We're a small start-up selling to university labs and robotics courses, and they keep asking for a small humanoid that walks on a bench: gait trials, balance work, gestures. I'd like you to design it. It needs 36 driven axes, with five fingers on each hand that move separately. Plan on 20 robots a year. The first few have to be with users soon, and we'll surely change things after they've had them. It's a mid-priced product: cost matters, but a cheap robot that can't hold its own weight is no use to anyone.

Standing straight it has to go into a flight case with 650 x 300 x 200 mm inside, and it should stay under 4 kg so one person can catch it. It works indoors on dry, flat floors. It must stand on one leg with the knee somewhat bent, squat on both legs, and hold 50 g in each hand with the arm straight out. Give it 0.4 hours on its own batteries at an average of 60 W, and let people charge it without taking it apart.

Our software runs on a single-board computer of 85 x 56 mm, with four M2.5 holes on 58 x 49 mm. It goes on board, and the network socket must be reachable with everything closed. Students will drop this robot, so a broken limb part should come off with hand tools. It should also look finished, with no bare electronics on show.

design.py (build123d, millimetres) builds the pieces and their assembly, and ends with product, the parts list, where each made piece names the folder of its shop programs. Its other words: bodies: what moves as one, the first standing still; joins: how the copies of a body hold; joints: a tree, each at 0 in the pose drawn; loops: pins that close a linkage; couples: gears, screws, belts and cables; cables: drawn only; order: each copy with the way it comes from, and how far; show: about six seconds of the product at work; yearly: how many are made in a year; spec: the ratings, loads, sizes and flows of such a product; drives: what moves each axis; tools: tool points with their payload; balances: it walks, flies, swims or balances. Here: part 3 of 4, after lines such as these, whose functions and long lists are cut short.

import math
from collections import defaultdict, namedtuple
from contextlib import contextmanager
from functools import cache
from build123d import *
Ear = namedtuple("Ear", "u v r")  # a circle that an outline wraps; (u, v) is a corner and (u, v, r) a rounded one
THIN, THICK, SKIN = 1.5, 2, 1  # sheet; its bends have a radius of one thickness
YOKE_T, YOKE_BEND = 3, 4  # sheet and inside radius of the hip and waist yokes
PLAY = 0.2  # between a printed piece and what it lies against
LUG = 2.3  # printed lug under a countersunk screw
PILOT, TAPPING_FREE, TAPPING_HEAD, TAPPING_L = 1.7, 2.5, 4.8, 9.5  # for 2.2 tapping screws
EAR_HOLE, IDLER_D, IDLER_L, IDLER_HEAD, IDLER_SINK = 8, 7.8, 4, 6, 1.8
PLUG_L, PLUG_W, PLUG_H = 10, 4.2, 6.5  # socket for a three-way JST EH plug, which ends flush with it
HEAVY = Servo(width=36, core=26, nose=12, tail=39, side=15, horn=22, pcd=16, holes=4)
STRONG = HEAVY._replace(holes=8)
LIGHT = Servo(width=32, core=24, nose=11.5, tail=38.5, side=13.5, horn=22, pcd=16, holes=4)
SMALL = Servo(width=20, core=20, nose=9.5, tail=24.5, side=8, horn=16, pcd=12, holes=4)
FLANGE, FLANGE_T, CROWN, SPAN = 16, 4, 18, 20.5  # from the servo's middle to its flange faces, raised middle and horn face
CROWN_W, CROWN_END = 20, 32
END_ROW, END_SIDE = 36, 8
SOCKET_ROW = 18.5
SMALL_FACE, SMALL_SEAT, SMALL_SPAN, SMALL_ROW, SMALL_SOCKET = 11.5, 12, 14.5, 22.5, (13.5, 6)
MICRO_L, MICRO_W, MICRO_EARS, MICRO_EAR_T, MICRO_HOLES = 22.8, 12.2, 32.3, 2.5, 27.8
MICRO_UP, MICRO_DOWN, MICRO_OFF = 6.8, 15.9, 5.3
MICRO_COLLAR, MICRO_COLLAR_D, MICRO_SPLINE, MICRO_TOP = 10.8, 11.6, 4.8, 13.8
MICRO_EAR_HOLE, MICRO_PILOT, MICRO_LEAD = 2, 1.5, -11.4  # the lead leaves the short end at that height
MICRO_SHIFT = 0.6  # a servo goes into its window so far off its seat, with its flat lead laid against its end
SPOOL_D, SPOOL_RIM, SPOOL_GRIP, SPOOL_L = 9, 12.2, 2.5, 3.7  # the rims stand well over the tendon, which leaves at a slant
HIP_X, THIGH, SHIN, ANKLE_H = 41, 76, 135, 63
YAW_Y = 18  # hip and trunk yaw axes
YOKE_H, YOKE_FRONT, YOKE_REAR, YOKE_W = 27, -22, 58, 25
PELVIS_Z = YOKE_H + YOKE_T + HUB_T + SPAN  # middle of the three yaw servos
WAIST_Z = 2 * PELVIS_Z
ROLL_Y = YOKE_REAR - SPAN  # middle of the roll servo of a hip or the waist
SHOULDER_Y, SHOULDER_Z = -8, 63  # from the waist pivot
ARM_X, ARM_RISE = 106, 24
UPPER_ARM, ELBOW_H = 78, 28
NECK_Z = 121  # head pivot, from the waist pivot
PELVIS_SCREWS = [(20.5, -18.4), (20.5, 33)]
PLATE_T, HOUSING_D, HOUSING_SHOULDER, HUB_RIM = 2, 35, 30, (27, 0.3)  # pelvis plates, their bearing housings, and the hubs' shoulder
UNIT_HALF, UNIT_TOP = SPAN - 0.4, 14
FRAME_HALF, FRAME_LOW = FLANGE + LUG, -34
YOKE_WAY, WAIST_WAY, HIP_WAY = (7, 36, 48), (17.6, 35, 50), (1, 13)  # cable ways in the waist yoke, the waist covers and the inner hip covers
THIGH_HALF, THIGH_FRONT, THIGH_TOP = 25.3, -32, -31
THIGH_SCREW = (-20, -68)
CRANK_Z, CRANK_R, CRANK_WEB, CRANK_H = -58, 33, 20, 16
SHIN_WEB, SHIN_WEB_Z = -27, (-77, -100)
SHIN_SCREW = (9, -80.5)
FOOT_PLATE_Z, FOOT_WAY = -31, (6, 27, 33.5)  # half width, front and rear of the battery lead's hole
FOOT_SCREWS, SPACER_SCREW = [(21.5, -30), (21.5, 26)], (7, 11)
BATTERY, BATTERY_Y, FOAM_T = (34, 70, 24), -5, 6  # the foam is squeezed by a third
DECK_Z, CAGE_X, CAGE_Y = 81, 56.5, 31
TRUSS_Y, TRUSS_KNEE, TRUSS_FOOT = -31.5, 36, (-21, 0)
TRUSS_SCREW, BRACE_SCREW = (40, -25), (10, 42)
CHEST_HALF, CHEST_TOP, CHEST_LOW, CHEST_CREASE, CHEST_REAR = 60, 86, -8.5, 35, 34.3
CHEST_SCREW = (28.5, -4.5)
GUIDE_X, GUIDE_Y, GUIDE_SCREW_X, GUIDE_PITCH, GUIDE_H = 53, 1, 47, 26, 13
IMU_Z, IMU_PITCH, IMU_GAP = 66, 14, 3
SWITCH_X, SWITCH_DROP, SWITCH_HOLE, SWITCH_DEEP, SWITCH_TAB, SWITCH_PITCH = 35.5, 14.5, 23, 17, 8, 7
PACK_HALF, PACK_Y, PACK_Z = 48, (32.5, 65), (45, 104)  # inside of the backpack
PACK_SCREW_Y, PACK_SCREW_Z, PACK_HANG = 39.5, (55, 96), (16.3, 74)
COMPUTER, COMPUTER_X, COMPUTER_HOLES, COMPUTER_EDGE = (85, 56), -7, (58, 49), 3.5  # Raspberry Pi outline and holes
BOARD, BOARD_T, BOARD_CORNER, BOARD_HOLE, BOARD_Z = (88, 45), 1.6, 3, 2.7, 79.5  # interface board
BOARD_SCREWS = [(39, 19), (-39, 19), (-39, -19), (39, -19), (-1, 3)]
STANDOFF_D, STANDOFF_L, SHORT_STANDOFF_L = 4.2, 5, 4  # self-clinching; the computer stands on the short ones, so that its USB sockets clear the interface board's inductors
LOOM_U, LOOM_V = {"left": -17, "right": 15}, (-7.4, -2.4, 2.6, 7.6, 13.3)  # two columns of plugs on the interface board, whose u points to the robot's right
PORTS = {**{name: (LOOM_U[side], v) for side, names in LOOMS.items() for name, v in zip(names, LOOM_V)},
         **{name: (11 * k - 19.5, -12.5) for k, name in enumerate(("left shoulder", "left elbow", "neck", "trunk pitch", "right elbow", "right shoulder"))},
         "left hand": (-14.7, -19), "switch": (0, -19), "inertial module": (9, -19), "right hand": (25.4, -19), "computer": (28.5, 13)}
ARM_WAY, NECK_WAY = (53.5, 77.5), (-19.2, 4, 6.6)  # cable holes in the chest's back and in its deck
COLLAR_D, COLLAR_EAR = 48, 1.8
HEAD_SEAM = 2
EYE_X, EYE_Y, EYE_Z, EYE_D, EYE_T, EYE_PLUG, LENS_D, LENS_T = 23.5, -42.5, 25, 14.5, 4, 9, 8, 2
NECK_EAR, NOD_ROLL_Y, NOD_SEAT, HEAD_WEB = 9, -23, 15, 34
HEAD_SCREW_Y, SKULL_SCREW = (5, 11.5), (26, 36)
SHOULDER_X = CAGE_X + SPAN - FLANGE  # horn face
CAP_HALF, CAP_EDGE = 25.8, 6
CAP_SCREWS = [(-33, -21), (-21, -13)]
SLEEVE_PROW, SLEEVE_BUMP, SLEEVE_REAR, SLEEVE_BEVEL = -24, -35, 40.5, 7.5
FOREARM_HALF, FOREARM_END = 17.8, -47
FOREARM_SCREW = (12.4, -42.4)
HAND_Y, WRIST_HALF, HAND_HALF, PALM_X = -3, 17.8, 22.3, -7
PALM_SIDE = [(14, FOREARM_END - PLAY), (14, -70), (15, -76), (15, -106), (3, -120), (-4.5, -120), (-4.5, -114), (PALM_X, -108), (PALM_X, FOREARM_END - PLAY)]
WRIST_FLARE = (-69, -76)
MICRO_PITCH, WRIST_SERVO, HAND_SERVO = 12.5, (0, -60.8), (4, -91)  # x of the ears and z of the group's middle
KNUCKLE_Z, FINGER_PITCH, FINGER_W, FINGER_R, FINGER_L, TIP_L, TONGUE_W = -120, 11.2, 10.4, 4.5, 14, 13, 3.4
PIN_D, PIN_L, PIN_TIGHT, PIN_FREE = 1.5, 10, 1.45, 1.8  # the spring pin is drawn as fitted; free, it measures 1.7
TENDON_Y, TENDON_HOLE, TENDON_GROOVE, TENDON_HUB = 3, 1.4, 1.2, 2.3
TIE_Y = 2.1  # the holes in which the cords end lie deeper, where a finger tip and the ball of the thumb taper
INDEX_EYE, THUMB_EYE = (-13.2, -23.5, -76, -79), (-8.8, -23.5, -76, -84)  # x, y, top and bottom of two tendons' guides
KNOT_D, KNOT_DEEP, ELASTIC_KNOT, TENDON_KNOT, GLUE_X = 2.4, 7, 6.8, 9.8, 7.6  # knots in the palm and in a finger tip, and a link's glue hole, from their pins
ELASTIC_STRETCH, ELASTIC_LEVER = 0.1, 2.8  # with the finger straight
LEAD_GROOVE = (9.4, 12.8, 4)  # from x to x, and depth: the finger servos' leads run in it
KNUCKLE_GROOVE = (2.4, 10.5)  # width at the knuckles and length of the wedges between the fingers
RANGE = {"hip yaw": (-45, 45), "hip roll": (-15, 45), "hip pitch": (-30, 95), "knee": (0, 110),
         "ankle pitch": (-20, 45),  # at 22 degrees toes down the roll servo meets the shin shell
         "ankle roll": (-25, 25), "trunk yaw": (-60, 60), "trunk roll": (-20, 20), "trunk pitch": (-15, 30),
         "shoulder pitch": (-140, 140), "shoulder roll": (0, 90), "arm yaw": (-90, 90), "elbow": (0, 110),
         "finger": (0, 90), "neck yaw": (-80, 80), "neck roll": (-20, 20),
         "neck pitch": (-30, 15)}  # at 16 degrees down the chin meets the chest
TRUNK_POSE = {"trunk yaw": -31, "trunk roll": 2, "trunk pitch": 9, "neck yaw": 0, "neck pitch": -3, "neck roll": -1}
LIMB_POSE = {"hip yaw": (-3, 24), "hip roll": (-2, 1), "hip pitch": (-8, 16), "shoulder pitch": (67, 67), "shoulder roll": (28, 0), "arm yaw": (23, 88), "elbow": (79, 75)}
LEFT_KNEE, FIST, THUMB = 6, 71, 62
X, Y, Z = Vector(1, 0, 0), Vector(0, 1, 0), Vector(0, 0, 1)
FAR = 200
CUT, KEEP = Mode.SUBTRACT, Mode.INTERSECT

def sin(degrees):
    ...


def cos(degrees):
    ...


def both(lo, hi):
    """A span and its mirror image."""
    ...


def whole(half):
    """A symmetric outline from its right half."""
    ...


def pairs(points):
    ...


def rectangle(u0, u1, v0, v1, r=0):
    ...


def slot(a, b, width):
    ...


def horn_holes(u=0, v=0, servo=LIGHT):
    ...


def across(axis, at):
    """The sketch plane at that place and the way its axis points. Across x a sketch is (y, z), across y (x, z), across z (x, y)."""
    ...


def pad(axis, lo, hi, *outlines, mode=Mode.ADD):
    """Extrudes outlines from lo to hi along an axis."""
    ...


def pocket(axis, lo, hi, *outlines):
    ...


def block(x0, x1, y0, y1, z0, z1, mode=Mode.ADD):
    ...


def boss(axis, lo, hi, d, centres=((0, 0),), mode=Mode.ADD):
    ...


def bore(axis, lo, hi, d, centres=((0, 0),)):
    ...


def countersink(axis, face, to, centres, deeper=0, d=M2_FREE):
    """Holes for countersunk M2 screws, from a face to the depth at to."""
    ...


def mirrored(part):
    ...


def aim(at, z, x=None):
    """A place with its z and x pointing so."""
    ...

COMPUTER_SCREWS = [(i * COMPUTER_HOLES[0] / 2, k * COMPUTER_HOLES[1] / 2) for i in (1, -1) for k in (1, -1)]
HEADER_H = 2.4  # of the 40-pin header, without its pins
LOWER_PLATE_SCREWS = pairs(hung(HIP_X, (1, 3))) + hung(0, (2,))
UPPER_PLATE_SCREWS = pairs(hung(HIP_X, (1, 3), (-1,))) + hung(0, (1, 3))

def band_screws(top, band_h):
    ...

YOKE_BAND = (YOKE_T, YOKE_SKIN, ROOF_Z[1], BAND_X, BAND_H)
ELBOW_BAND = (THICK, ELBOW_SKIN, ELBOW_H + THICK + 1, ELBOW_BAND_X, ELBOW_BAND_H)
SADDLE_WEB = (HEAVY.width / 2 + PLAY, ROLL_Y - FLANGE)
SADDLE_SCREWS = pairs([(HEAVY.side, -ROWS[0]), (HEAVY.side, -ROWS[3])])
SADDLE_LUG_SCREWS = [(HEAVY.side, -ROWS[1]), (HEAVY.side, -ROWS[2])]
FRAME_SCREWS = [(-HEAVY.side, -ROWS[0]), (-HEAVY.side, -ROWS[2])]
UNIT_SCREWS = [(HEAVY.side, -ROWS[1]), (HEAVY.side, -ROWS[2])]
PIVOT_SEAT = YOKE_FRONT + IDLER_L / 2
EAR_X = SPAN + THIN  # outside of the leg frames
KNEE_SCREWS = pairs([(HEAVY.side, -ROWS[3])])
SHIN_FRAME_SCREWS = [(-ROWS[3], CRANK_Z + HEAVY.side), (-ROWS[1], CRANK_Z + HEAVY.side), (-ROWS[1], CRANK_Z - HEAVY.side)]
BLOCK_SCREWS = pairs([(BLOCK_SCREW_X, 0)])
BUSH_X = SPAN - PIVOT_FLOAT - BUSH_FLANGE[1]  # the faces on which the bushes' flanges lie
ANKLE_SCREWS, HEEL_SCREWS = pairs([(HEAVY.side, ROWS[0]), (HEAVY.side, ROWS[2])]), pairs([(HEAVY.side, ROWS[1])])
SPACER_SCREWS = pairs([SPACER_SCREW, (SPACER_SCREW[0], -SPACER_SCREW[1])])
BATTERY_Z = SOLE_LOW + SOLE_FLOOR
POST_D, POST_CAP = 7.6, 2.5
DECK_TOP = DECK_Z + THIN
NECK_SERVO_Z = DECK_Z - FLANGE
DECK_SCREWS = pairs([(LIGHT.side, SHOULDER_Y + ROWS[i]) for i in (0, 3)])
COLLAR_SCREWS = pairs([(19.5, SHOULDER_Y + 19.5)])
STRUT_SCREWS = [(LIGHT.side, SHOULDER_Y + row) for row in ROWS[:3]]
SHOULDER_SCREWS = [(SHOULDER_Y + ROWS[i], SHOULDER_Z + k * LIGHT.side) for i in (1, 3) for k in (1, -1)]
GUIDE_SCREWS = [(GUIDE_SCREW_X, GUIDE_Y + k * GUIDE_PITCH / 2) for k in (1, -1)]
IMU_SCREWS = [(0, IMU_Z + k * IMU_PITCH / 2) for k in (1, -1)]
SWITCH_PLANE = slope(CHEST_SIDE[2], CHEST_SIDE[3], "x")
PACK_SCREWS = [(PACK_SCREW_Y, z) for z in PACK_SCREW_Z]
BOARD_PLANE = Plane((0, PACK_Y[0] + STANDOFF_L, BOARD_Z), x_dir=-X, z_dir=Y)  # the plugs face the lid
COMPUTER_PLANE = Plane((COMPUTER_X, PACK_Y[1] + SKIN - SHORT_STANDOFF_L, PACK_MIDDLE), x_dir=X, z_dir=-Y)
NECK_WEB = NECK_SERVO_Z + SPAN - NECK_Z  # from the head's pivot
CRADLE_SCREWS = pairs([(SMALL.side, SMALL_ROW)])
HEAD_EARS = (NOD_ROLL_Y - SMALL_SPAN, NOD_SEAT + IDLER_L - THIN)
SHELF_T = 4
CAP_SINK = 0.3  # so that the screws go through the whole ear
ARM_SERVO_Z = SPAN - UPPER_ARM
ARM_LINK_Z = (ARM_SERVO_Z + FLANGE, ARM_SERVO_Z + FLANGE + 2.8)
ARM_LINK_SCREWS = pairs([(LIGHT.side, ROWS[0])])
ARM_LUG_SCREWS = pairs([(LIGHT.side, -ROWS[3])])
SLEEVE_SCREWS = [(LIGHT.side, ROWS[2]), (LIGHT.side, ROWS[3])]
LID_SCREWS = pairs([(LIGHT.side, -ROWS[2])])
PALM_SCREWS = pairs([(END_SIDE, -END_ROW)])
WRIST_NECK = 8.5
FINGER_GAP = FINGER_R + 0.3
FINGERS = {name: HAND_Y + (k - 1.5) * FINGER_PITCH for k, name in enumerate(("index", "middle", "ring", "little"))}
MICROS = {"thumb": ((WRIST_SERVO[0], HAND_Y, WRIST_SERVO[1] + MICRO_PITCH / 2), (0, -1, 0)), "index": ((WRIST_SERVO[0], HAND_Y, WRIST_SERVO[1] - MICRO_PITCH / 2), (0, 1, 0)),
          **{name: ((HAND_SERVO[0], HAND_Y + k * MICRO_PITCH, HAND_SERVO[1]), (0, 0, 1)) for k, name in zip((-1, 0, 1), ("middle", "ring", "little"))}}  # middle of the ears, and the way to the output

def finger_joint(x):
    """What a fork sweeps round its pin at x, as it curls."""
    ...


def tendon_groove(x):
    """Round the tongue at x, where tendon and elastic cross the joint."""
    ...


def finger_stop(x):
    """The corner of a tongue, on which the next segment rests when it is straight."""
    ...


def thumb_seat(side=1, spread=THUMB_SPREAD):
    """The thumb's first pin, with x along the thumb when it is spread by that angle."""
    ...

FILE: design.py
def make_palm_left():
    top, (flare0, flare1) = FOREARM_END - PLAY, WRIST_FLARE
    thumb, knuckles, tie = Plane(thumb_seat(spread=0)), list(FINGERS.values()), TENDON_HOLE / 2 - KNOT_DEEP
    window, ears = MICRO_L / 2 + 0.25, MICRO_EARS / 2 + 0.25
    with BuildPart() as palm:
        pad("y", -FAR, FAR, PALM_SIDE)
        boss("y", -FAR, FAR, 2 * FINGER_R, [(0, KNUCKLE_Z)])
        pad("x", -FAR, FAR, [(HAND_Y + y, z) for y, z in whole([(WRIST_HALF, 0), (WRIST_HALF, flare0), (HAND_HALF, flare1), (HAND_HALF, -FAR)])], mode=KEEP)
        # fork on the elbow servo's end
        block(PALM_X, WRIST_NECK, -FRAME_HALF, HAND_Y + WRIST_HALF, top, -LIGHT.tail - PLAY)
        block(-WRIST_NECK, WRIST_NECK, -FRAME_HALF, FRAME_HALF, top + 2.2, -LIGHT.tail - PLAY)
        for k, (lo, hi) in zip((1, -1), both(FLANGE, FRAME_HALF)):
            pad("y", lo, hi, rectangle(-END_SIDE - 3.2, END_SIDE + 3.2, -END_ROW - 3.2, -CROWN_END - 0.4, 1))
            countersink("y", k * FRAME_HALF, k * FLANGE, PALM_SCREWS)
        pocket("y", -11, 11, rectangle(-FAR, 3, top - 2, -LIGHT.tail - 2.5), rectangle(0, FAR, top + 1, -LIGHT.tail - 2.5))  # cable way
        # ball of the thumb
        root = [thumb.from_local_coords((-FINGER_GAP, v * FINGER_R, w * FINGER_W / 2)) for v in (1, -1) for w in (1, -1)]
        add(ConvexPolyhedron([*map(tuple, root), *[(x, HAND_Y - HAND_HALF + 1, z) for x, z in [(15, flare1), (2, flare1 + 0.5), (12, flare1 - 8)]]], mode=Mode.PRIVATE))
        for x, _, z0, z1 in (INDEX_EYE, THUMB_EYE):  # a post for the two tendons from the wrist
            block(x - 2, PALM_X, HAND_Y - HAND_HALF, HAND_Y - 1.5 * MICRO_PITCH - 0.1, z1, z0)
        pocket(thumb, -TONGUE_W / 2, TONGUE_W / 2, rectangle(-FINGER_GAP, 9, -9, 9))
        pad(thumb, -TONGUE_W / 2, TONGUE_W / 2, [(-FINGER_GAP - 1, FINGER_R), (-FINGER_GAP - 1, -FINGER_R), Ear(0, 0, FINGER_R)])
        pad(Plane(thumb_seat()), -TONGUE_W / 2, TONGUE_W / 2, finger_stop(0))
        for lo, hi in both(TONGUE_W / 2, FINGER_W / 2 + 0.3):
            pocket(thumb, lo, hi, rectangle(-FINGER_GAP, 9, -9, 9))
        bore(thumb, -FINGER_W, FINGER_W, PIN_FREE)
        pocket(thumb, -TENDON_GROOVE / 2, TENDON_GROOVE / 2, tendon_groove(0))
        pocket(thumb, -TENDON_GROOVE / 2, TENDON_GROOVE / 2, slot((tie, TIE_Y), (tie, FINGER_R), TENDON_HOLE))
        bore(thumb, -FINGER_W, FINGER_W, TENDON_HOLE, [(tie, TIE_Y)])  # the elastic is tied here
        for x, y, z0, z1 in (INDEX_EYE, THUMB_EYE):
            bore("z", z1 - 1, z0, TENDON_HOLE, [(x, y)])
        # knuckles
        sweep = [(v, KNUCKLE_Z - u, *r) if len(p) < 3 else Ear(v, KNUCKLE_Z - u, *r) for p in finger_joint(0) for u, v, *r in [p]]
        edges = [-FAR, *[y + k * TONGUE_W / 2 for y in knuckles for k in (-1, 1)], FAR]
        for lo, hi in zip(edges[::2], edges[1::2]):
            pocket("y", lo, hi, sweep)
        for y in knuckles[1:]:
            gap, (width, length) = y - FINGER_PITCH / 2, KNUCKLE_GROOVE
            pocket("x", -FAR, FAR, [(gap - 0.4, KNUCKLE_Z + length), (gap - width / 2, KNUCKLE_Z), (gap + width / 2, KNUCKLE_Z), (gap + 0.4, KNUCKLE_Z + length)])
        for y in knuckles:
            knuckle = Plane((0, y, KNUCKLE_Z), x_dir=-Z, z_dir=-Y)
            pad(knuckle, -TONGUE_W / 2, TONGUE_W / 2, finger_stop(0))
            pocket(knuckle, -TENDON_GROOVE / 2, TENDON_GROOVE / 2, tendon_groove(0))
        bore("y", -FAR, FAR, PIN_FREE, [(0, KNUCKLE_Z)])
        bore("z", KNUCKLE_Z + FINGER_GAP, HAND_SERVO[1], TENDON_HOLE, pairs([(TENDON_Y, y) for y in knuckles]))
        bore("z", KNUCKLE_Z + KNOT_DEEP, HAND_SERVO[1], KNOT_D + 0.4, [(TENDON_Y, y) for y in knuckles])  # the elastics' knots lie here, below the servos' ears
        # seats of the five servos, open to the palm
        for at, way in MICROS.values():
            seat, half = Plane(at, x_dir=way, z_dir=-X), MICRO_PITCH / 2 + 0.1
            pocket(seat, -FAR, FAR, rectangle(-window - MICRO_SHIFT, window, -half, half))
            pocket(seat, 0, FAR, rectangle(-ears - MICRO_SHIFT, ears, -half, half))
            bore(seat, -FAR, 0, MICRO_PILOT, pairs([(MICRO_HOLES / 2, 0)]))
        block(-FAR, WRIST_SERVO[0], HAND_Y - ears, HAND_Y + ears, WRIST_SERVO[1] - MICRO_PITCH - 3.1, WRIST_SERVO[1], CUT)
        # the servos' leads: notches, and a groove round the wrist's window that rises on the thumb's side
        (x0, x1, deep), rib = LEAD_GROOVE, HAND_SERVO[1] + window
        block(x0, x1, HAND_Y - window - deep, HAND_Y + 1.5 * MICRO_PITCH - 3, rib - 1, WRIST_FLARE[0] - 4, CUT)
        block(x0, x1, HAND_Y, HAND_Y + window + deep, WRIST_FLARE[0] - 5, WRIST_SERVO[1], CUT)
        block(x0 - 1, x1, HAND_Y - window - deep, HAND_Y, WRIST_FLARE[0] - 5, top + 1, CUT)
        pocket("x", x1, FAR, *[rectangle(y - 1.7, y + 1.7, rib - 1, rib + 3.4, 0.8) for (_, y, _), way in MICROS.values() if way[2]])
    return palm.part


def make_palm_right():
    return mirrored(make_palm_left())


# ======================================================================== skeleton
SIDES = {"left": 1, "right": -1}
KNEE_Z, ANKLE_Z = -THIGH, -THIGH - SHIN
ARM_Z = WAIST_Z + SHOULDER_Z + ARM_RISE
ELBOW_Z = ARM_Z - UPPER_ARM - THICK - ELBOW_H
HEAD_PIVOT = Vector(0, SHOULDER_Y, WAIST_Z + NECK_Z)
LEG_DROP = (THIGH * cos(LIMB_POSE["hip pitch"][0]) + SHIN * cos(LIMB_POSE["hip pitch"][0] - LEFT_KNEE)) * cos(LIMB_POSE["hip roll"][0])

Site = namedtuple("Site", "body place")  # where pieces are measured from, on a body
frames = {"pelvis": Pos(0, 0, LEG_DROP + ANKLE_H)}
joints, loops, couples, drives, joins, cables, stance = [], [], [], [], [], [], {}


def spot(site, at):
    return [round(v, 4) for v in (frames[site.body] * site.place * Pos(Vector(at))).position]


def heading(site, way):
    return [round(a - b, 5) for a, b in zip(spot(site, Vector(way) * 10), spot(site, (0, 0, 0)))]


def site(body, at=(0, 0, 0), turn=(0, 0, 0)):
    return Site(body, Location(tuple(at), turn))


def hinge(name, on, moves, at, axis, angle, span=None):
    parent = site(on)
    frames[moves] = frames[on] * Pos(Vector(at)) * Location((0, 0, 0), tuple(axis), angle) * Pos(-Vector(at))
    joints.append({"name": name, "type": "hinge", "on": on, "moves": moves, "at": spot(parent, at), "axis": [v / 10 for v in heading(parent, axis)],
                   **({"range": [round(end - angle, 2) for end in span]} if span else {})})
    stance[name] = angle


def trunk_joint(name, on, moves, at, axis):
    hinge(name, on, moves, at, axis, TRUNK_POSE[name], RANGE[name])

def limb_joint(side, name, on, moves, at, axis, angle=None):
    angle = LIMB_POSE[name][side == "right"] if angle is None else angle
    hinge(f"{side} {name}", on if on in frames else f"{side} {on}", f"{side} {moves}", at, axis, angle, RANGE.get(name))


def finger_seats(s):
    """The first pin of each digit, and the number of its segments."""
    seats = {name: (aim((0, y, KNUCKLE_Z), -s * Y, -Z), 3) for name, y in FINGERS.items()}
    return {**{name: seats[name] for name in ("middle", "ring", "index", "little")}, "thumb": (thumb_seat(s), 2)}


def micro_seat(s, digit):
    (x, y, z), way = MICROS[digit]
    return aim(Vector(s * x, y, z) + Vector(way) * MICRO_OFF, -s * X, way)


def winding(s, digit):
    """The way a spool turns as it takes its tendon in."""
    return -s if digit == "index" else s


def tendon_pull(curl):
    """The length of tendon that a joint gives up as it curls: the tendon spans it as a chord between two holes."""
    reach, lean = math.hypot(FINGER_GAP, TENDON_Y), math.degrees(math.atan2(FINGER_GAP, TENDON_Y))
    return 2 * reach * (sin(lean) - sin(lean - curl / 2))


def tendon_force(curl, span):
    """What holds a joint at that curl against its own span of elastic, per stiffness of the cord. It rises with the curl, so the joints share it out."""
    return (ELASTIC_STRETCH + ELASTIC_LEVER * math.radians(curl) / span) * ELASTIC_LEVER / (tendon_pull(curl + 0.5) - tendon_pull(curl - 0.5))


def curl_ratio(span):
    """How far a joint with that span has curled, for each degree of the knuckle, when the fist is closed."""
    fist = RANGE["finger"][1]
    force = tendon_force(fist, KNOT_DEEP + GLUE_X - TENDON_HOLE / 2)
    return round(min(range(fist + 1), key=lambda curl: abs(tendon_force(curl, span) - force)) / fist, 2)


KNUCKLE, MIDDLE_JOINT = ("", 1), (" middle joint", curl_ratio(FINGER_L - TENDON_HOLE))
END_JOINT = (" end joint", curl_ratio(FINGER_L - GLUE_X - TENDON_HOLE / 2 + ELASTIC_KNOT - KNOT_D / 2))
SEGMENTS = {2: (KNUCKLE, END_JOINT), 3: (KNUCKLE, MIDDLE_JOINT, END_JOINT)}


def spool_ratio(count):
    """Degrees of the spool for one of the knuckle."""
    fist = RANGE["finger"][1]
    return round(math.degrees(sum(tendon_pull(fist * ratio) for _, ratio in SEGMENTS[count]) / (SPOOL_D / 2 + 0.2)) / fist, 2)


trunk_joint("trunk yaw", "pelvis", "waist yoke", (0, YAW_Y, PELVIS_Z), Z)
trunk_joint("trunk roll", "waist yoke", "waist", (0, 0, WAIST_Z), Y)
trunk_joint("trunk pitch", "waist", "chest", (0, 0, WAIST_Z), X)
trunk_joint("neck yaw", "chest", "neck", HEAD_PIVOT - Z * 35, Z)
trunk_joint("neck pitch", "neck", "head cradle", HEAD_PIVOT, X)
trunk_joint("neck roll", "head cradle", "head", HEAD_PIVOT, Y)
for side, s in SIDES.items():
    hip, elbow = Vector(s * HIP_X, 0, 0), Vector(s * ARM_X, SHOULDER_Y, ELBOW_Z)
    yaw, roll, pitch = (LIMB_POSE[name][s < 0] for name in ("hip yaw", "hip roll", "hip pitch"))
    ankle = s * math.degrees(math.acos((LEG_DROP / cos(roll) - THIGH * cos(pitch)) / SHIN))
    limb_joint(side, "hip yaw", "pelvis", "hip yoke", hip + Vector(0, YAW_Y, YOKE_H), s * Z)
    limb_joint(side, "hip roll", "hip yoke", "hip", hip, -s * Y)
    limb_joint(side, "hip pitch", "hip", "thigh", hip, -X)
    limb_joint(side, "knee", "thigh", "shin", hip + Z * KNEE_Z, X, pitch + ankle)
    limb_joint(side, "ankle pitch", "shin", "crank", hip + Z * (KNEE_Z + CRANK_Z), -X, ankle)
    limb_joint(side, "calf pivot", "crank", "calf link", hip + Vector(0, CRANK_R, KNEE_Z + CRANK_Z), X, ankle)
    limb_joint(side, "ankle pivot", "shin", "ankle", hip + Z * ANKLE_Z, -X, ankle)
    limb_joint(side, "ankle roll", "ankle", "foot", hip + Z * ANKLE_Z, s * Y, roll)
    for joint in joints[-8:]:  # nothing locks these: the controller keeps the order
        if joint["name"].endswith(("hip yaw", "hip roll", "ankle roll")):  # toward the middle, the other foot steps aside first
            joint["after"] = {f"{'right' if s > 0 else 'left'} hip roll": 30}
        elif joint["name"].endswith("hip pitch"):  # with the toes turned out, the heel would swing into the other leg
            joint["after"] = {f"{side} hip yaw": -yaw}
        elif joint["name"].endswith("knee"):  # under a straight thigh the calf link meets the hip at 92 degrees; the last 18 need thigh and toes lifted, as in a squat
            joint["after"] = {f"{side} hip yaw": -yaw, f"{side} hip pitch": 55 - pitch, f"{side} ankle pitch": round(15 - ankle, 1)}
    heel = site(f"{side} ankle", hip + Vector(0, CRANK_R, ANKLE_Z))
    loops.append({"between": [f"{side} calf link", f"{side} ankle"], "at": spot(heel, (0, 0, 0)), "axis": [v / 10 for v in heading(heel, X)]})
    limb_joint(side, "shoulder pitch", "chest", "shoulder", (s * SHOULDER_X, SHOULDER_Y, WAIST_Z + SHOULDER_Z), -X)
    limb_joint(side, "shoulder roll", "shoulder", "upper arm", (s * ARM_X, SHOULDER_Y, ARM_Z), -s * Y)
    limb_joint(side, "arm yaw", "upper arm", "elbow yoke", elbow + Z * ELBOW_H, s * Z)
    limb_joint(side, "elbow", "elbow yoke", "forearm", elbow, s * Y)
    for digit, (seat, count) in finger_seats(s).items():
        pins, on = Plane(Pos(elbow) * seat), f"{side} forearm"
        for k, (name, ratio) in enumerate(SEGMENTS[count]):
            hinge(f"{side} {digit}{name}", on, f"{side} {digit} {k + 1}", pins.origin + pins.x_dir * k * FINGER_L, -pins.z_dir, (THUMB if digit == "thumb" else FIST) * ratio, [end * ratio for end in RANGE["finger"]])
            on = f"{side} {digit} {k + 1}"
        drum = Plane(Pos(elbow) * micro_seat(s, digit))
        hinge(f"{side} {digit} spool", f"{side} forearm", f"{side} {digit} spool", drum.origin, drum.z_dir * winding(s, digit), 0)


# ======================================================================== assembly, in the order of work
PAN4, PAN5, PAN8, PAN10, PAN16 = (f"Pan screw M2x{n}" for n in (4, 5, 8, 10, 16))  # machine screws go in with a threadlocker that suits plastics
SUNK5, SUNK6, SUNK8, SUNK10 = (f"Countersunk screw M2x{n}" for n in (5, 6, 8, 10))
TAP, MICRO_TAP = f"Tapping screw 2.2x{TAPPING_L}", "Tapping screw 1.9x8"
BUTTON, BOARD_SCREW, COMPUTER_SCREW = "Button screw M3x6", "Pan screw M2.5x6", "Pan screw M2.5x5"
SERVOS = {"Strong": STRONG, "Heavy": HEAVY, "Light": LIGHT, "Small": SMALL}
DRIVES = {"Strong": (2.0, 5.0, 270), "Heavy": (1.0, 2.5, 330), "Light": (0.6, 1.5, 350), "Small": (0.3, 0.9, 350)}  # N m rated and at stall, degrees a second
MICRO_DRIVE = (0.05, 0.15, 500)
KNUCKLE_GAIN = TENDON_Y / (SPOOL_D / 2 + 0.2)  # of the servo's torque, at the straight finger, where it is least

places, bodies, order = defaultdict(list), {body: [] for body in frames}, [[]]


def copy(name, where, place=Location()):
    places[name].append(frames[where.body] * where.place * place)
    bodies[where.body].append(f"{name}-{len(places[name])}")
    return bodies[where.body][-1]


def step(names, where, way=None, travel=0):
    """way is the direction that the copies come from, or a list of straight moves from their place outward."""
    how = {} if way is None else {"path": [[v / 10 for v in heading(where, move)] for move in way]} if isinstance(way, list) else {"from": [v / 10 for v in heading(where, way)], "travel": travel}
    order[-1].append({"put": names, **how})


def put(name, where, way=None, travel=0, place=Location(), join=None):
    step([new := copy(name, where, place)], where, way, travel)
    if join:
        joins.append([new, *join])
    return new


@contextmanager
def group(name, where, way=None, travel=0):
    order.append([])
    yield
    steps = order.pop()
    order[-1].append({"group": name, "steps": steps})
    step([f"@{name}"], where, way, travel)


def screws(name, where, axis, face, out, centres):
    """Screws whose heads bear on a face across the axis; out is 1 or -1, the side that they come from."""
    plane, way = across(axis, face)
    step([copy(name, where, aim(plane.from_local_coords((u, v, 0)), way * out)) for u, v in centres], where, way * out, 20)


def servo(kind, joint, case, horn, at, axis, tail, way=None, travel=0):
    """A bus servo with its case on one site and its horn on a body."""
    place = aim(at, axis, tail)
    parts = [copy(f"{kind} servo", case, place), copy(f"{kind} servo horn", Site(horn, case.place), place)]
    step(parts, case, way, travel)
    drives.append(dict(zip(("rated", "peak", "speed"), DRIVES[kind]), joint=joint, by=parts))


def idler(where, at, out, name="Idler"):
    """The free side of a joint: it passes through the bracket's ear and is screwed to the servo or to an insert."""
    put(name, where, out, 10, aim(at, out))
    put(BUTTON, where, out, 12, aim(Vector(at) + out * (IDLER_L - IDLER_SINK), out))


def bushes(where, host):
    for out in (X, -X):
        put("Bush", where, out, 10, aim(out * BUSH_X + Y * CRANK_R, out), (host, "press"))  # drawn as fitted


def standoffs(name, length, where, host, plane, centres):
    for u, v in centres:
        put(name, where, -plane.z_dir, 10, Location(plane) * Pos(u, v, -length), (host, "press"))  # the sheet flows into its undercut


def insert(where, host, at, out):
    put("Insert", where, out, 10, aim(at, out), (host, "press"))  # knurled, and melted into its hole


def nuts(where, host, axis, face, out, centres, aside=None):
    """Clinch nuts, which stand on that face of a sheet."""
    plane, way = across(axis, face)
    for u, v in centres:
        put("Clinch nut", where, way * out if aside is None else [way * out * 5, aside * 80], 5, aim(plane.from_local_coords((u, v, 0)), way * out), (host, "press"))  # the sheet flows into its undercut


def pitch_joint(bracket, case, out=X, size=HEAVY):
    """Screws into the horn on one side of a thin bracket, and the idler on the other."""
    screws(PAN5, bracket, "x", EAR_X * out.X, out.X, horn_holes(servo=size))
    idler(case, -out * CROWN, -out)


def cover_yoke(where, cover, cap, front, rear, band):
    t, skin, top, _, band_h = band
    put(cover, where, -Y, rear - front + 15)
    put(cap, where, Y, 45)
    screws(TAP, where, "y", rear + t + skin, 1, band_screws(top, band_h))


UNITS = {**{f"{side} hip": Pos(s * HIP_X, 0, 0) for side, s in SIDES.items()}, "waist": Location((0, 0, WAIST_Z), (0, 180, 0))}


def yaw_bearing(plate, name):
    """The bearing is bonded into the plate, and the hub into the bearing."""
    housing, yoke = Site("pelvis", UNITS[name]), Site(f"{name} yoke", UNITS[name])
    hub_at, seat = Pos(0, YAW_Y, YOKE_H + YOKE_T), Pos(0, YAW_Y, YOKE_H + YOKE_T + HUB_RIM[1])
    step(rings := [copy("Bearing outer ring", housing, seat), copy("Bearing inner ring", yoke, seat)], housing, -Z, 10)
    joins.append([rings[0], plate, "glue"])
    put("Yaw hub", yoke, -Z, 10, hub_at, (rings[1], "glue"))


def build_pelvis():
    pelvis, low, top = site("pelvis"), PELVIS_Z - FLANGE, PELVIS_Z + FLANGE
    plate = put("Lower pelvis plate", pelvis, place=Location((0, 0, low), (0, 180, 0)))
    for side in SIDES:
        yaw_bearing(plate, f"{side} hip")
    servo("Light", "trunk yaw", pelvis, "waist yoke", (0, YAW_Y, PELVIS_Z), Z, -Y, Z, 45)
    for side, s in SIDES.items():  # each horn centres its servo in the hub before the screws are tightened
        servo("Light", f"{side} hip yaw", pelvis, f"{side} hip yoke", (s * HIP_X, YAW_Y, PELVIS_Z), -Z, -Y, Z, 45)
    screws(PAN5, pelvis, "z", low - PLATE_T, -1, LOWER_PLATE_SCREWS)
    yaw_bearing(put("Upper pelvis plate", pelvis, Z, 15, Pos(0, 0, top)), "waist")
    screws(PAN5, pelvis, "z", top + PLATE_T, 1, UPPER_PLATE_SCREWS)
    put("Pelvis cover", pelvis, Z, 60)
    screws(TAP, pelvis, "z", low - PLATE_T, -1, pairs(PELVIS_SCREWS))


def build_unit(name, joint, link, roll, pitch, covers):
    """A hip, or upside down the waist: a yoke on the yaw hub, and in it the paired roll and pitch servos."""
    yoke, unit, waist = Site(f"{name} yoke", UNITS[name]), Site(name, UNITS[name]), name == "waist"
    bracket = put("Waist yoke" if waist else "Yoke", yoke, -Z, 20)
    screws(PAN8, yoke, "z", YOKE_H, -1, horn_holes(0, YAW_Y))
    if waist:
        put("Cable liner", yoke, -Z, 10, join=(bracket, "glue"))
    with group(f"{name} unit", unit, -Z, 40):
        servo(roll, f"{joint} roll", unit, yoke.body, (0, ROLL_Y, 0), Y, -Z)
        put("Servo saddle", unit, -Y, 15)
        screws(SUNK8, unit, "y", SADDLE_WEB[0], -1, SADDLE_SCREWS)
        servo(pitch, f"{joint} pitch", unit, link, (0, 0, 0), X, -Z, -Y, 20)  # its two leads are plugged in first
        frame = put("Pivot frame", unit, -Y, 20)
        insert(unit, frame, Y * PIVOT_SEAT, -Y)
        for k in (1, -1):
            screws(SUNK6, unit, "x", k * FRAME_HALF, k, SADDLE_LUG_SCREWS + FRAME_SCREWS)
        for cover, out in zip(covers, (X, -X)):
            put(cover, unit, out, 25)
        screws(SUNK8, unit, "y", YOKE_REAR - 0.5, 1, pairs(UNIT_SCREWS))
    screws(SUNK6, yoke, "y", YOKE_REAR + YOKE_T, 1, horn_holes(servo=SERVOS[roll]))
    idler(unit, Y * PIVOT_SEAT, -Y)
    cover_yoke(yoke, "Yoke cover", "Waist cap" if waist else "Yoke cap", YOKE_FRONT, YOKE_REAR, YOKE_BAND)


def build_foot(side, ankle_at):
    foot = site(f"{side} foot", ankle_at)
    put("Ankle yoke", foot, place=Rot(0, 180, 0))
    put("Ankle spacer", foot, -Z, 10)
    put("Foot upper", foot, -Z, 30)
    plate = put("Foot plate", foot, -Z, 20, Pos(0, 0, FOOT_PLATE_Z))
    screws(PAN16, foot, "z", FOOT_PLATE_Z, -1, SPACER_SCREWS)
    put("Battery pad", foot, -Z, 15, Pos(0, 0, FOOT_PLATE_Z - FOAM_T), (plate, "glue"))
    with group(f"{side} sole", foot, -Z, 30):
        sole = put("Sole", foot)
        put("Sole pad", foot, -Z, 10, Pos(0, 0, -ANKLE_H), (sole, "glue"))
        put("Battery", foot, Z, 35, Pos(0, BATTERY_Y, BATTERY_Z))
    screws(TAP, foot, "z", FOOT_PLATE_Z - POST_CAP, -1, pairs(FOOT_SCREWS))


def build_leg(side, s):
    hip_at = X * s * HIP_X
    knee_at, crank_at, ankle_at = (hip_at + Z * z for z in (KNEE_Z, KNEE_Z + CRANK_Z, ANKLE_Z))
    hip, thigh, shin, crank = site(f"{side} hip", hip_at), site(f"{side} thigh", hip_at), site(f"{side} shin", knee_at), site(f"{side} crank", crank_at)
    calf, ankle, foot = site(f"{side} calf link", knee_at), site(f"{side} ankle", ankle_at), site(f"{side} foot", ankle_at)
    with group(f"{side} leg", thigh, -Y, 70):
        with group(f"{side} shin", shin):
            servo("Heavy", f"{side} knee", shin, thigh.body, (0, 0, 0), X, -Z)
            put("Shin spacer", shin, X, 10, Pos((SPAN + FLANGE) / 2, 0, 0))
            screws(SUNK8, shin, "x", SPAN, 1, KNEE_SCREWS)
            servo("Heavy", f"{side} ankle pitch", shin, crank.body, Z * CRANK_Z, X, -Y, -X, 45)
            put("Shin spacer", shin, -X, 10, Pos(-(SPAN + FLANGE) / 2, 0, 0))
            screws(SUNK8, shin, "x", -SPAN, -1, KNEE_SCREWS)
            put("Shin frame", shin, -Y, 50)
            for k in (1, -1):
                screws(PAN10, shin, "x", k * EAR_X, k, SHIN_FRAME_SCREWS)
            with group(f"{side} crank", crank, Y, 40):
                put("Ankle crank", crank)
                with group(f"{side} link block", crank, Y, 10):
                    link = put("Link block", crank)
                    for x, z in BLOCK_SCREWS:
                        insert(crank, link, (x, CRANK_WEB + THIN, z), -Y)
                    bushes(crank, link)
                screws(BUTTON, crank, "y", CRANK_WEB, -1, BLOCK_SCREWS)
            pitch_joint(crank, site(shin.body, crank_at))
        with group(f"{side} thigh", thigh, -Y, 50):
            frame = put("Thigh frame", thigh)
            for k in (1, -1):
                nuts(thigh, frame, "x", k * SPAN, -k, [THIGH_SCREW])
        pitch_joint(site(thigh.body, knee_at), shin)
        with group(f"{side} ankle", shin, Y, 70):
            servo("Heavy", f"{side} ankle roll", ankle, foot.body, (0, 0, 0), Y, Z)
            frame = put("Ankle frame", ankle, Z, 50)
            screws(SUNK6, ankle, "y", -FRAME_HALF, -1, ANKLE_SCREWS)
            screws(SUNK6, ankle, "y", FRAME_HALF, 1, HEEL_SCREWS)
            for out in (X, -X):
                insert(ankle, frame, out * CROWN, out)
            bushes(ankle, frame)
            with group(f"{side} foot", foot, -Z, 35):
                build_foot(side, ankle_at)
            screws(PAN5, foot, "y", SPAN + THICK, 1, horn_holes())
            idler(ankle, -Y * CROWN, -Y)
        for out in (X, -X):
            idler(ankle, out * CROWN, out, "Ankle pin")
        for z in (CRANK_Z, -SHIN):
            put("Link shaft", calf, X, 50, aim((0, CRANK_R, z), X))
    pitch_joint(thigh, hip)
    put("Thigh cover", thigh, -Y, 60)
    for k in (1, -1):
        screws(SUNK8, thigh, "x", k * THIGH_HALF, k, [THIGH_SCREW])
    put("Shin shell", shin, -Y, 90)
    screws(TAP, shin, "y", SHIN_WEB, 1, pairs([SHIN_SCREW]))
    put("Calf link", calf, Y, 30)
    for k in (1, -1):
        screws(BUTTON, calf, "x", k * EAR_X, k, [(CRANK_R, CRANK_Z), (CRANK_R, -SHIN)])


def build_backpack(chest):
    """The interface board stays on the chest, where all its plugs are open to the hand; the lid brings the computer, on one flat lead."""
    with group("backpack front", chest, Y, 15):
        plate = put("Backpack front", chest)
        for k in (1, -1):
            nuts(chest, plate, "x", k * (PACK_HALF - THIN), -k, PACK_SCREWS)
        standoffs("Standoff", STANDOFF_L, chest, plate, BOARD_PLANE, BOARD_SCREWS)
    screws(SUNK5, chest, "y", PACK_Y[0] + THIN, 1, pairs([PACK_HANG]))
    put("Interface board", chest, Y, 15, Location(BOARD_PLANE))
    screws(BOARD_SCREW, chest, BOARD_PLANE, BOARD_T, 1, BOARD_SCREWS)
    with group("backpack", chest, Y, 40):
        standoffs("Short standoff", SHORT_STANDOFF_L, chest, put("Backpack", chest), COMPUTER_PLANE, COMPUTER_SCREWS)
        put("Computer", chest, -Y, 40, Location(COMPUTER_PLANE))
        screws(COMPUTER_SCREW, chest, COMPUTER_PLANE, BOARD_T, 1, COMPUTER_SCREWS)
    for k in (1, -1):
        screws(PAN4, chest, "x", k * (PACK_HALF + SKIN), k, PACK_SCREWS)


def build_chest():
    chest, waist = site("chest", Z * WAIST_Z), site("waist", Z * WAIST_Z)
    with group("chest", chest, Z, 60):
        cage = put("Chest cage", chest)
        nuts(chest, cage, "z", DECK_Z, -1, COLLAR_SCREWS + pairs(GUIDE_SCREWS), -Y)
        nuts(chest, cage, "y", CAGE_Y, -1, pairs([PACK_HANG]))
        for side, s in SIDES.items():
            servo("Light", f"{side} shoulder pitch", chest, f"{side} shoulder", (s * (CAGE_X - FLANGE), SHOULDER_Y, SHOULDER_Z), s * X, Y, [X * -4.8 * s, Y * -80])
            screws(PAN5, chest, "x", s * (CAGE_X + THIN), s, SHOULDER_SCREWS)
        servo("Light", "neck yaw", chest, "neck", (0, SHOULDER_Y, NECK_SERVO_Z), Z, Y, -Z, 90)
        screws(PAN5, chest, "z", DECK_TOP, 1, DECK_SCREWS)
        for side, s in SIDES.items():
            with group(f"{side} strut", chest, -Z, 60):
                nuts(chest, put(f"Chest strut {side}", chest), "y", TRUSS_Y + THIN, 1, [(s * BRACE_SCREW[0], BRACE_SCREW[1])])
        screws(PAN5, chest, "z", NECK_SERVO_Z - FLANGE - THIN, -1, pairs(STRUT_SCREWS))
        with group("truss", chest, -Y, 25):
            truss = put("Chest truss", chest)
            nuts(chest, truss, "z", DECK_Z - THIN, -1, pairs([TRUSS_SCREW]))
            nuts(chest, truss, "y", TRUSS_Y - THIN, -1, IMU_SCREWS)
            put("Inertial module", chest, Y, 20, aim((0, TRUSS_Y, IMU_Z), Y, X))
            screws(PAN8, chest, "y", TRUSS_Y + IMU_GAP + BOARD_T, 1, IMU_SCREWS)
        screws(PAN5, chest, "z", DECK_TOP, 1, pairs([TRUSS_SCREW]))
        screws(PAN5, chest, "y", TRUSS_Y - THIN, -1, pairs([BRACE_SCREW]))
    pitch_joint(chest, waist, -X, STRONG)
    put("Collar", chest, Z, 15, Pos(0, SHOULDER_Y, DECK_TOP))
    screws(SUNK5, chest, "z", DECK_TOP + COLLAR_EAR, 1, COLLAR_SCREWS)
    put("Chest front", chest, -Y, 50)
    with group("back", chest, Y, 50):
        back = put("Chest back", chest)
        panel = Site(chest.body, chest.place * Location(SWITCH_PLANE))
        put("Switch", panel, Z, 25, Location((SWITCH_X, SWITCH_DROP, 0), (0, 0, 90)), (back, "snap"))
    screws(TAP, chest, "y", SHOULDER_Y + 2, 1, pairs([CHEST_SCREW]))
    for s in SIDES.values():
        put("Cable guide", chest, Z, 10, Location((s * GUIDE_SCREW_X, GUIDE_Y, CHEST_TOP), (0, 0, 90 - 90 * s)))
    screws(PAN8, chest, "z", CHEST_TOP + THIN, 1, pairs(GUIDE_SCREWS))
    build_backpack(chest)


def build_hand(side, s, forearm):
    put(f"Palm {side}", forearm)
    for digit, (seat, count) in finger_seats(s).items():
        joint, micro = f"{side} {digit}", Site(forearm.body, forearm.place * micro_seat(s, digit))
        drum = Site(f"{joint} spool", micro.place)
        step(parts := [copy("Micro servo", micro), copy("Micro servo output", drum)], micro, [-X * MICRO_SHIFT, Z * 35])
        screws(MICRO_TAP, micro, "z", MICRO_EAR_T, 1, [(k * MICRO_HOLES / 2 - MICRO_OFF, 0) for k in (1, -1)])
        put("Spool", drum, Z, 10, Pos(0, 0, MICRO_TOP - SPOOL_GRIP), (parts[1], "press"))  # the spline bites into it, and the screw holds it down
        screws(PAN5, drum, "z", MICRO_TOP - SPOOL_GRIP + SPOOL_L, 1, [(0, 0)])
        drives.append({"joint": joint, "by": parts, "rated": round(MICRO_DRIVE[0] * KNUCKLE_GAIN, 3), "peak": round(MICRO_DRIVE[1] * KNUCKLE_GAIN, 3), "speed": round(MICRO_DRIVE[2] / spool_ratio(count))})
    for digit, (seat, count) in finger_seats(s).items():
        joint = f"{side} {digit}"
        parts = [Site(f"{joint} {k + 1}", forearm.place * seat * Pos(k * FINGER_L, 0, 0)) for k in range(count)]
        free = Z * (1 if digit == "thumb" or s * (FINGERS[digit] - HAND_Y) < 0 else -1)
        names = []
        with group(joint, parts[0], X, 15):
            for k, part in enumerate(parts):
                names.append(put("Finger link" if k < count - 1 else "Finger tip", part, X if k else None, 15))
                if k:
                    put("Finger pin", part, Z, 15, Pos(0, 0, -PIN_L / 2), (names[k], "press"))
                    follower, ratio = SEGMENTS[count][k]  # the free finger's, from the spans of its elastic cord; round a thing that it grips, the curl adapts
                    couples.append({"follows": joint + follower, "drive": joint, "ratio": ratio, "cable": True})
        put("Finger pin", parts[0], free, 30, Pos(0, 0, -PIN_L / 2), (names[0], "press"))
        couples.append({"follows": f"{joint} spool", "drive": joint, "ratio": spool_ratio(count), "cable": True})


def build_arm(side, s):
    roll_at, elbow_at = Vector(s * ARM_X, SHOULDER_Y, ARM_Z), Vector(s * ARM_X, SHOULDER_Y, ELBOW_Z)
    shoulder, arm, yoke, forearm = site(f"{side} shoulder", roll_at), site(f"{side} upper arm", roll_at), site(f"{side} elbow yoke", elbow_at), site(f"{side} forearm", elbow_at)
    put("Shoulder bracket", shoulder, s * X, 15, Rot(0, 0, 90 - 90 * s))
    screws(PAN5, shoulder, "x", s * (SHOULDER_X + THICK - ARM_X), s, horn_holes(0, -ARM_RISE))
    with group(f"{side} upper arm", arm, s * X, 50):
        servo("Light", f"{side} arm yaw", arm, yoke.body, Z * ARM_SERVO_Z, -Z, Y)
        put("Arm link", arm, Z, 15)
        screws(SUNK6, arm, "z", ARM_LINK_Z[1], 1, ARM_LINK_SCREWS)
        servo("Light", f"{side} shoulder roll", arm, shoulder.body, (0, 0, 0), Y, -Z, Z, 20)
        for k in (1, -1):
            screws(SUNK6, arm, "y", k * FRAME_HALF, k, ARM_LUG_SCREWS)
        put(f"Outer sleeve {side}", arm, s * X, 25)
        put(f"Inner sleeve {side}", arm, -s * X, 25)
        screws(SUNK10, arm, "z", SLEEVE_BUMP, 1, pairs(SLEEVE_SCREWS))
        put("Elbow bracket", yoke, -Z, 15)
        screws(PAN5, yoke, "z", ELBOW_H, -1, horn_holes())
        with group(f"{side} forearm", yoke, -Z, 40):
            with group(f"{side} hand", forearm):
                build_hand(side, s, forearm)
            servo("Light", f"{side} elbow", forearm, yoke.body, (0, 0, 0), Y, -Z, Z, 20)
            for k in (1, -1):
                screws(SUNK6, forearm, "y", k * FRAME_HALF, k, PALM_SCREWS)
            put(f"Forearm shell {side}", forearm, -Y, 50)
            put("Forearm lid", forearm, Y, 15)
            screws(SUNK8, forearm, "y", UNIT_HALF, 1, LID_SCREWS)
            screws(TAP, forearm, "y", FLANGE + 2, 1, pairs([FOREARM_SCREW]))
        screws(SUNK5, yoke, "y", SPAN + THICK, 1, horn_holes())
        idler(forearm, -Y * CROWN, -Y)
        cover_yoke(yoke, "Elbow cover", "Elbow cap", -SPAN, SPAN, ELBOW_BAND)
    screws(PAN5, shoulder, "y", SPAN + THICK, 1, horn_holes())
    idler(arm, -Y * CROWN, -Y)
    put(f"Shoulder cap {side}", shoulder, Z, 70)
    screws(SUNK5, shoulder, "y", CAP_HALF - CAP_SINK, 1, [(s * x, z) for x, z in CAP_SCREWS])


def build_head():
    neck, cradle, head = (site(body, HEAD_PIVOT) for body in ("neck", "head cradle", "head"))
    put("Neck bracket", neck, Z, 40)
    screws(PAN5, neck, "z", NECK_WEB + THIN, 1, horn_holes())
    servo("Small", "neck pitch", cradle, "neck", (0, 0, 0), X, Z, Z, 30)
    screws(PAN4, neck, "x", SMALL_SPAN + THIN, 1, horn_holes(servo=SMALL))
    idler(cradle, -X * SMALL_SEAT, -X)
    with group("head cradle", cradle, Z, 45):
        insert(cradle, put("Head cradle", cradle), Y * NOD_SEAT, Y)
        servo("Small", "neck roll", cradle, "head", Y * NOD_ROLL_Y, -Y, Z, -Z, 20)
        screws(SUNK6, cradle, "y", NOD_ROLL_Y - SMALL_FACE - LUG, -1, CRADLE_SCREWS)
    for k in (1, -1):
        screws(SUNK6, cradle, "x", k * (SMALL_FACE + LUG), k, CRADLE_SCREWS)
    with group("head bracket", head, Z, 50):
        nuts(head, put("Head bracket", head), "z", HEAD_WEB, -1, [(0, y) for y in HEAD_SCREW_Y])
    screws(PAN4, head, "y", HEAD_EARS[0] - THIN, -1, horn_holes(servo=SMALL))
    idler(cradle, Y * NOD_SEAT, Y)
    with group("face", head, -Y, 70):
        face = put("Face", head)
        for x in (EYE_X, -EYE_X):
            ring = put("Eye ring", head, -Y, 15, aim((x, EYE_Y, EYE_Z), -Y), (face, "glue"))
            put("Eye lens", head, -Y, 10, aim((x, EYE_Y - EYE_T + LENS_T, EYE_Z), -Y), (ring, "glue"))
    screws(SUNK8, head, "z", HEAD_WEB + THIN + SHELF_T, 1, [(0, y) for y in HEAD_SCREW_Y])
    put("Skull", head, Y, 25)
    screws(TAP, head, "y", HEAD_SEAM + 2, 1, pairs([SKULL_SCREW]))


build_pelvis()
for side, s in SIDES.items():
    build_unit(f"{side} hip", f"{side} hip", f"{side} thigh", "Strong", "Heavy", [f"Outer hip cover {side}", f"Inner hip cover {side}"][::s])
build_unit("waist", "trunk", "chest", "Heavy", "Strong", ["Waist cover right", "Waist cover left"])
for side, s in SIDES.items():
    build_leg(side, s)
build_chest()
for side, s in SIDES.items():
    build_arm(side, s)
build_head()


# ======================================================================== harness
Point = namedtuple("Point", "body at way flat")  # of a lead: its place and direction, and the way that its cores lie side by side
BLACK_CORE, RED_CORE, SIGNAL_CORE = "black rubber", "#701418 rubber", "#505050 rubber"
THREE_CORES = (BLACK_CORE, RED_CORE, SIGNAL_CORE)
# A lead is one or two rows of silicone-insulated cores: (diameter, colours).
BUS_LEAD, BATTERY_LEAD = [(1.3, THREE_CORES)], [(2.3, (BLACK_CORE, RED_CORE))]  # AWG 22, and 1.5 mm2
HAND_LEAD, FINGER_LEAD = [(1.1, (BLACK_CORE, RED_CORE) * 2), (0.8, (SIGNAL_CORE,) * 5)], [(0.8, THREE_CORES)]  # AWG 24 and 28
SWITCH_LEAD, SENSOR_LEAD, COMPUTER_LEAD = [(1.1, (RED_CORE,))], [(0.8, (*THREE_CORES, SIGNAL_CORE))], [(0.9, (SIGNAL_CORE,) * 12)]
TENDON, ELASTIC = [(0.4, ("white plastic",))], [(1, ("yellow rubber",))]  # braided line, and a TPU cord
LAYER = {"battery": 3.5, "ankle": 1.6, "hip pitch": 0.2, "hip roll": -1.2, "trunk": -2.6, "hip yaw": -4}  # of the leads in a leg's loom, from its middle
GROOVE, SOCKET_BEND, PORT_H = (15.7, 44.7), 4, 8  # where that loom passes a roll servo; the bend at a servo's plug; height of the board's plugs
# The harness is made up and tested on the bench; its plugs pass each closed way one after the other. Each lead has a service loop at each joint.
# The looms run in braided sleeves, and are tied to the servos' spare flange holes. Sleeves, plugs, ties and knots are not drawn


def via(where, *points, s=1, flat=None):
    """Points of a lead on one site, mirrored for the right side; six numbers give its direction too."""
    def turned(x, y, z):
        return Vector(heading(where, (x, y, z))).normalized()

    return [Point(where.body, Vector(spot(where, (s * p[0], *p[1:3]))), turned(s * p[3], *p[4:]) if len(p) > 3 else None,
                  None if flat is None else turned(flat.X, s * flat.Y, s * flat.Z)) for p in points]


def coil(where, centre, first, second, rise=(0, 0, 0), quarters=4, s=1, flat=None):
    """A loop round a centre, which starts on the first half axis, turns to the second and rises as it goes."""
    centre, first, second, pitch = Vector(centre), Vector(first), Vector(second), Vector(rise) / quarters
    return via(where, *[(*(centre + first * cos(90 * k) + second * sin(90 * k) + pitch * k), *(second * cos(90 * k) - first * sin(90 * k) + pitch * (2 / math.pi))) for k in range(quarters + 1)], s=s, flat=flat)


def back(points):
    return [p._replace(way=None if p.way is None else -p.way) for p in points[::-1]]


def smooth(points, same=180):
    """Gives each point its direction and its lie, and spreads the twist between those that have one. A lead lies the same after half a turn, a loom after a whole one."""
    chords = [(b.at - a.at).normalized() for a, b in zip(points, points[1:])]
    ways = [(a + b).normalized() if p.way is None else p.way for p, a, b in zip(points, [chords[0], *chords], [*chords, chords[-1]])]
    flats, fixed = [], 0
    for k, (p, way) in enumerate(zip(points, ways)):
        if k:
            flats.append(flats[-1] - (ways[k - 1] + way) * (flats[-1].dot(way) / (1 + ways[k - 1].dot(way))))  # carried round the bend without twist
        else:
            flats.append(way.cross(Vector(1, 2, 3)).normalized())
        if p.flat is not None:
            turn, period = math.degrees(math.atan2(way.cross(flats[k]).dot(p.flat), flats[k].dot(p.flat))), same if k else 360
            turn = (turn + period / 2) % period - period / 2
            for n in range(fixed + 1 if k else 0, k + 1):
                share = turn * (n - fixed) / (k - fixed) if k else turn
                flats[n] = flats[n] * cos(share) + ways[n].cross(flats[n]) * sin(share)
            fixed = k
    return [p._replace(way=way, flat=flat) for p, way, flat in zip(points, ways, flats)]


def layer(loom, depth, aside=0):
    """One lead's way in a loom."""
    return [p._replace(at=p.at + p.way.cross(p.flat) * depth + p.flat * aside) for p in smooth(loom, 360)]

def lead(rows, points):
    points, depth = smooth(points), -sum(d for d, _ in rows) / 2
    for d, cores in rows:
        for k, finish in enumerate(cores):
            core = layer(points, depth + d / 2, (k - (len(cores) - 1) / 2) * d)
            cables.append({"d": d, "finish": finish, "through": [[p.body, [round(v, 2) for v in p.at], [round(v, 3) for v in p.way]] for p in core]})
        depth += d


def socket(where, size, centre, out, along, tail):
    """Out of the plug in a servo's side, and round into the groove between its flanges."""
    face = Vector(centre) + tail * SOCKET_ROW + out * size.core / 2
    return via(where, (*(face - out * (PLUG_H - 0.7)), *out), (*face, *out), (*(face + (out + along) * SOCKET_BEND), *along), flat=out.cross(tail))


CHEST = site("chest", Z * WAIST_Z)


def port(name, pin=0):
    """Out of a plug on the interface board."""
    u, v = PORTS[name]
    return via(CHEST, *[(*BOARD_PLANE.from_local_coords((u + pin, v, BOARD_T + up)), *Y) for up in (0, PORT_H)], flat=X)


def port_down(name, pin=0):
    """Out of a plug in the board's two lower rows, and round toward its lower edge."""
    u, v = PORTS[name]
    return port(name, pin) + via(CHEST, (*BOARD_PLANE.from_local_coords((u + pin, v - SOCKET_BEND, BOARD_T + PORT_H + SOCKET_BEND)), *-Z), flat=X)


def loom_start(side, name):
    """From its plug into the loom's bow in the backpack, which gives the slack for the trunk's pitch, and down to the waist."""
    s, x, z, depth = SIDES[side], -LOOM_U[side], BOARD_Z + PORTS[name][1], LAYER.get(name.removeprefix(f"{side} "), LAYER["trunk"])
    bow = (via(CHEST, (x - 15, 55.4, 65, 0, 0, -1), flat=-Y) + via(CHEST, (14 * s - 4, 53, 51))
           + via(site("waist", Z * WAIST_Z), (*GROOVE, HEAVY.tail - 4, 0, 0, -1), s=s, flat=-X))
    return port(name) + via(CHEST, (x - 7.5, 55.4, z, -1, 0, 0), flat=Y) + layer(bow, depth)


def loom_waist(s):
    """Past the waist's roll servo and through the yoke."""
    waist, yoke = site("waist", Z * WAIST_Z), site("waist yoke", Z * WAIST_Z)
    return (via(waist, (*GROOVE, -3, 0, 0, -1), s=s, flat=-X) + via(yoke, *[(2.7, sum(YOKE_WAY[1:]) / 2, z, 0, 0, -1) for z in (1 - YOKE_H, -YOKE_H - YOKE_T)], s=s, flat=-X)
            + via(yoke, (7, 49, -44, 0.55, 0.7, -0.7), s=s))


def wire_trunk():
    pelvis, cradle, neck, waist = site("pelvis"), site("head cradle", HEAD_PIVOT), site("neck", HEAD_PIVOT), site("waist", Z * WAIST_Z)
    yaw_servos, roll_servo, neck_servo = {x: (x, YAW_Y, PELVIS_Z) for x in (-HIP_X, 0, HIP_X)}, Y * ROLL_Y, (0, SHOULDER_Y, NECK_SERVO_Z)
    lead(BUS_LEAD, port_down("trunk pitch") + via(CHEST, (-15, 44, 53.5, -0.3, -1, 0), (-19.3, 28, 53.5, 0, -1, 0), (-19.3, -17, 55), (-18.5, -25, 49), (-11, -26, 44), (-3, -21, 44))
         + via(waist, (0, -17, 34, 0, 0, -1)) + back(socket(waist, HEAVY, (0, 0, 0), -Y, Z, Z)))
    lead(BUS_LEAD, loom_start("right", "trunk roll") + back(socket(waist, HEAVY, roll_servo, -X, Z, Z)))
    lead(BUS_LEAD, socket(waist, HEAVY, roll_servo, X, -Z, Z) + layer(loom_waist(1), LAYER["hip yaw"])[:-1] + via(pelvis, (19, 34, 61))
         + coil(pelvis, (22, 23, 52), (0, 0, 6), (0, -6, 0), (4.4, 0, 0), flat=X) + back(socket(pelvis, LIGHT, yaw_servos[HIP_X], -X, Y, -Y)))  # the loop gives the slack for the trunk's yaw and roll
    lead(BUS_LEAD, loom_start("left", "trunk yaw") + layer(loom_waist(1), LAYER["trunk"])[:-1] + via(pelvis, (18, 45, 60), (20, 39, 53), (17, 22, 52.5, 0, -1, 0))
         + back(socket(pelvis, LIGHT, yaw_servos[0], X, Y, -Y)))
    lead(BUS_LEAD, socket(pelvis, LIGHT, yaw_servos[0], -X, Y, -Y) + coil(pelvis, (-HIP_X / 2, 14, PELVIS_Z), (4.5, 0, 0), (0, 4.5, 0), quarters=2) + back(socket(pelvis, LIGHT, yaw_servos[-HIP_X], X, Y, -Y)))
    lead(BUS_LEAD, port_down("neck") + via(CHEST, (6, 45, 54, 1, -0.9, -0.2), (17.5, 32, 53.8, 0.2, -1, 0.1), (17, 24, 59)) + back(socket(CHEST, LIGHT, neck_servo, X, Y, Y)))
    lead(BUS_LEAD, socket(CHEST, LIGHT, neck_servo, -X, -Y, Y) + via(CHEST, (-17.5, -3, 69)) + via(CHEST, (NECK_WAY[0], SHOULDER_Y + 1, DECK_Z, 0, 0, 1), flat=Y)
         + via(neck, (-17, 10.5, -30), (-5, 19, -30), (8, 16, -24), (1, 16, -16), (-10, 16, -11)) + via(cradle, (-15, 16, 2), (-12.5, 17, 11))
         + via(cradle, *[(-SMALL_SOCKET[1], y, SMALL_SOCKET[0], 0, -1, 0) for y in (10, 4)], flat=X))
    lead(BUS_LEAD, via(cradle, *[(SMALL_SOCKET[1], y, SMALL_SOCKET[0], 0, 1, 0) for y in (4, 10)], flat=X) + via(cradle, (12.5, 16, 13.5, 1, 0, 0), (19, 8, 13.5, 0, -1, 0), (18, -21, 13.5, 0, -1, 0))
         + via(cradle, *[(x, NOD_ROLL_Y - SMALL_SOCKET[1], SMALL_SOCKET[0], -1, 0, 0) for x in (10, 4)], flat=Y))
    lead(SENSOR_LEAD, port_down("inertial module") + via(CHEST, (0, 45, 51.5, 1, -0.7, 0), (19.5, 30, 51.5, 0.1, -1, 0), (19.3, 10, 55), (18, -15, 60), (14, -24, 65))
         + via(CHEST, (8, TRUSS_Y + IMU_GAP + BOARD_T + 1.5, IMU_Z, -1, 0, 0), flat=Z))
    panel = Site("chest", CHEST.place * Location(SWITCH_PLANE))
    for k in (0, 1):
        lead(SWITCH_LEAD, port_down("switch", 2 * k - 1) + via(CHEST, (10, 43 - 2 * k, 50.5), (24, 37 - 2 * k, 48.5), (30 - 2 * k, 21, 44.5), (24.5, 7 - k, 42 - 3 * k))
             + coil(panel, (SWITCH_X - 6, SWITCH_DROP + (k - 0.5) * SWITCH_PITCH, -SWITCH_DEEP - SWITCH_TAB), (-6, 0, 0), (0, 0, -6), quarters=2)[1:])
    header = COMPUTER_PLANE.from_local_coords((-17.8, COMPUTER_HOLES[1] / 2, BOARD_T + HEADER_H))  # on pins 1 to 12; the lead hangs in a loop, so that the lid can be held off
    lead(COMPUTER_LEAD, port("computer")[:1] + via(CHEST, (-PORTS["computer"][0], 46, 88, 0, 0, -1), (-27, 44.5, 76, 0, 0, -1), (-26.5, 47.5, 73, 0, 1, 0), (-26, 50.5, 76, 0, 0, 1), (header.X, 50.5, 94, 0, 0, 1), (*header, *Y), flat=X))
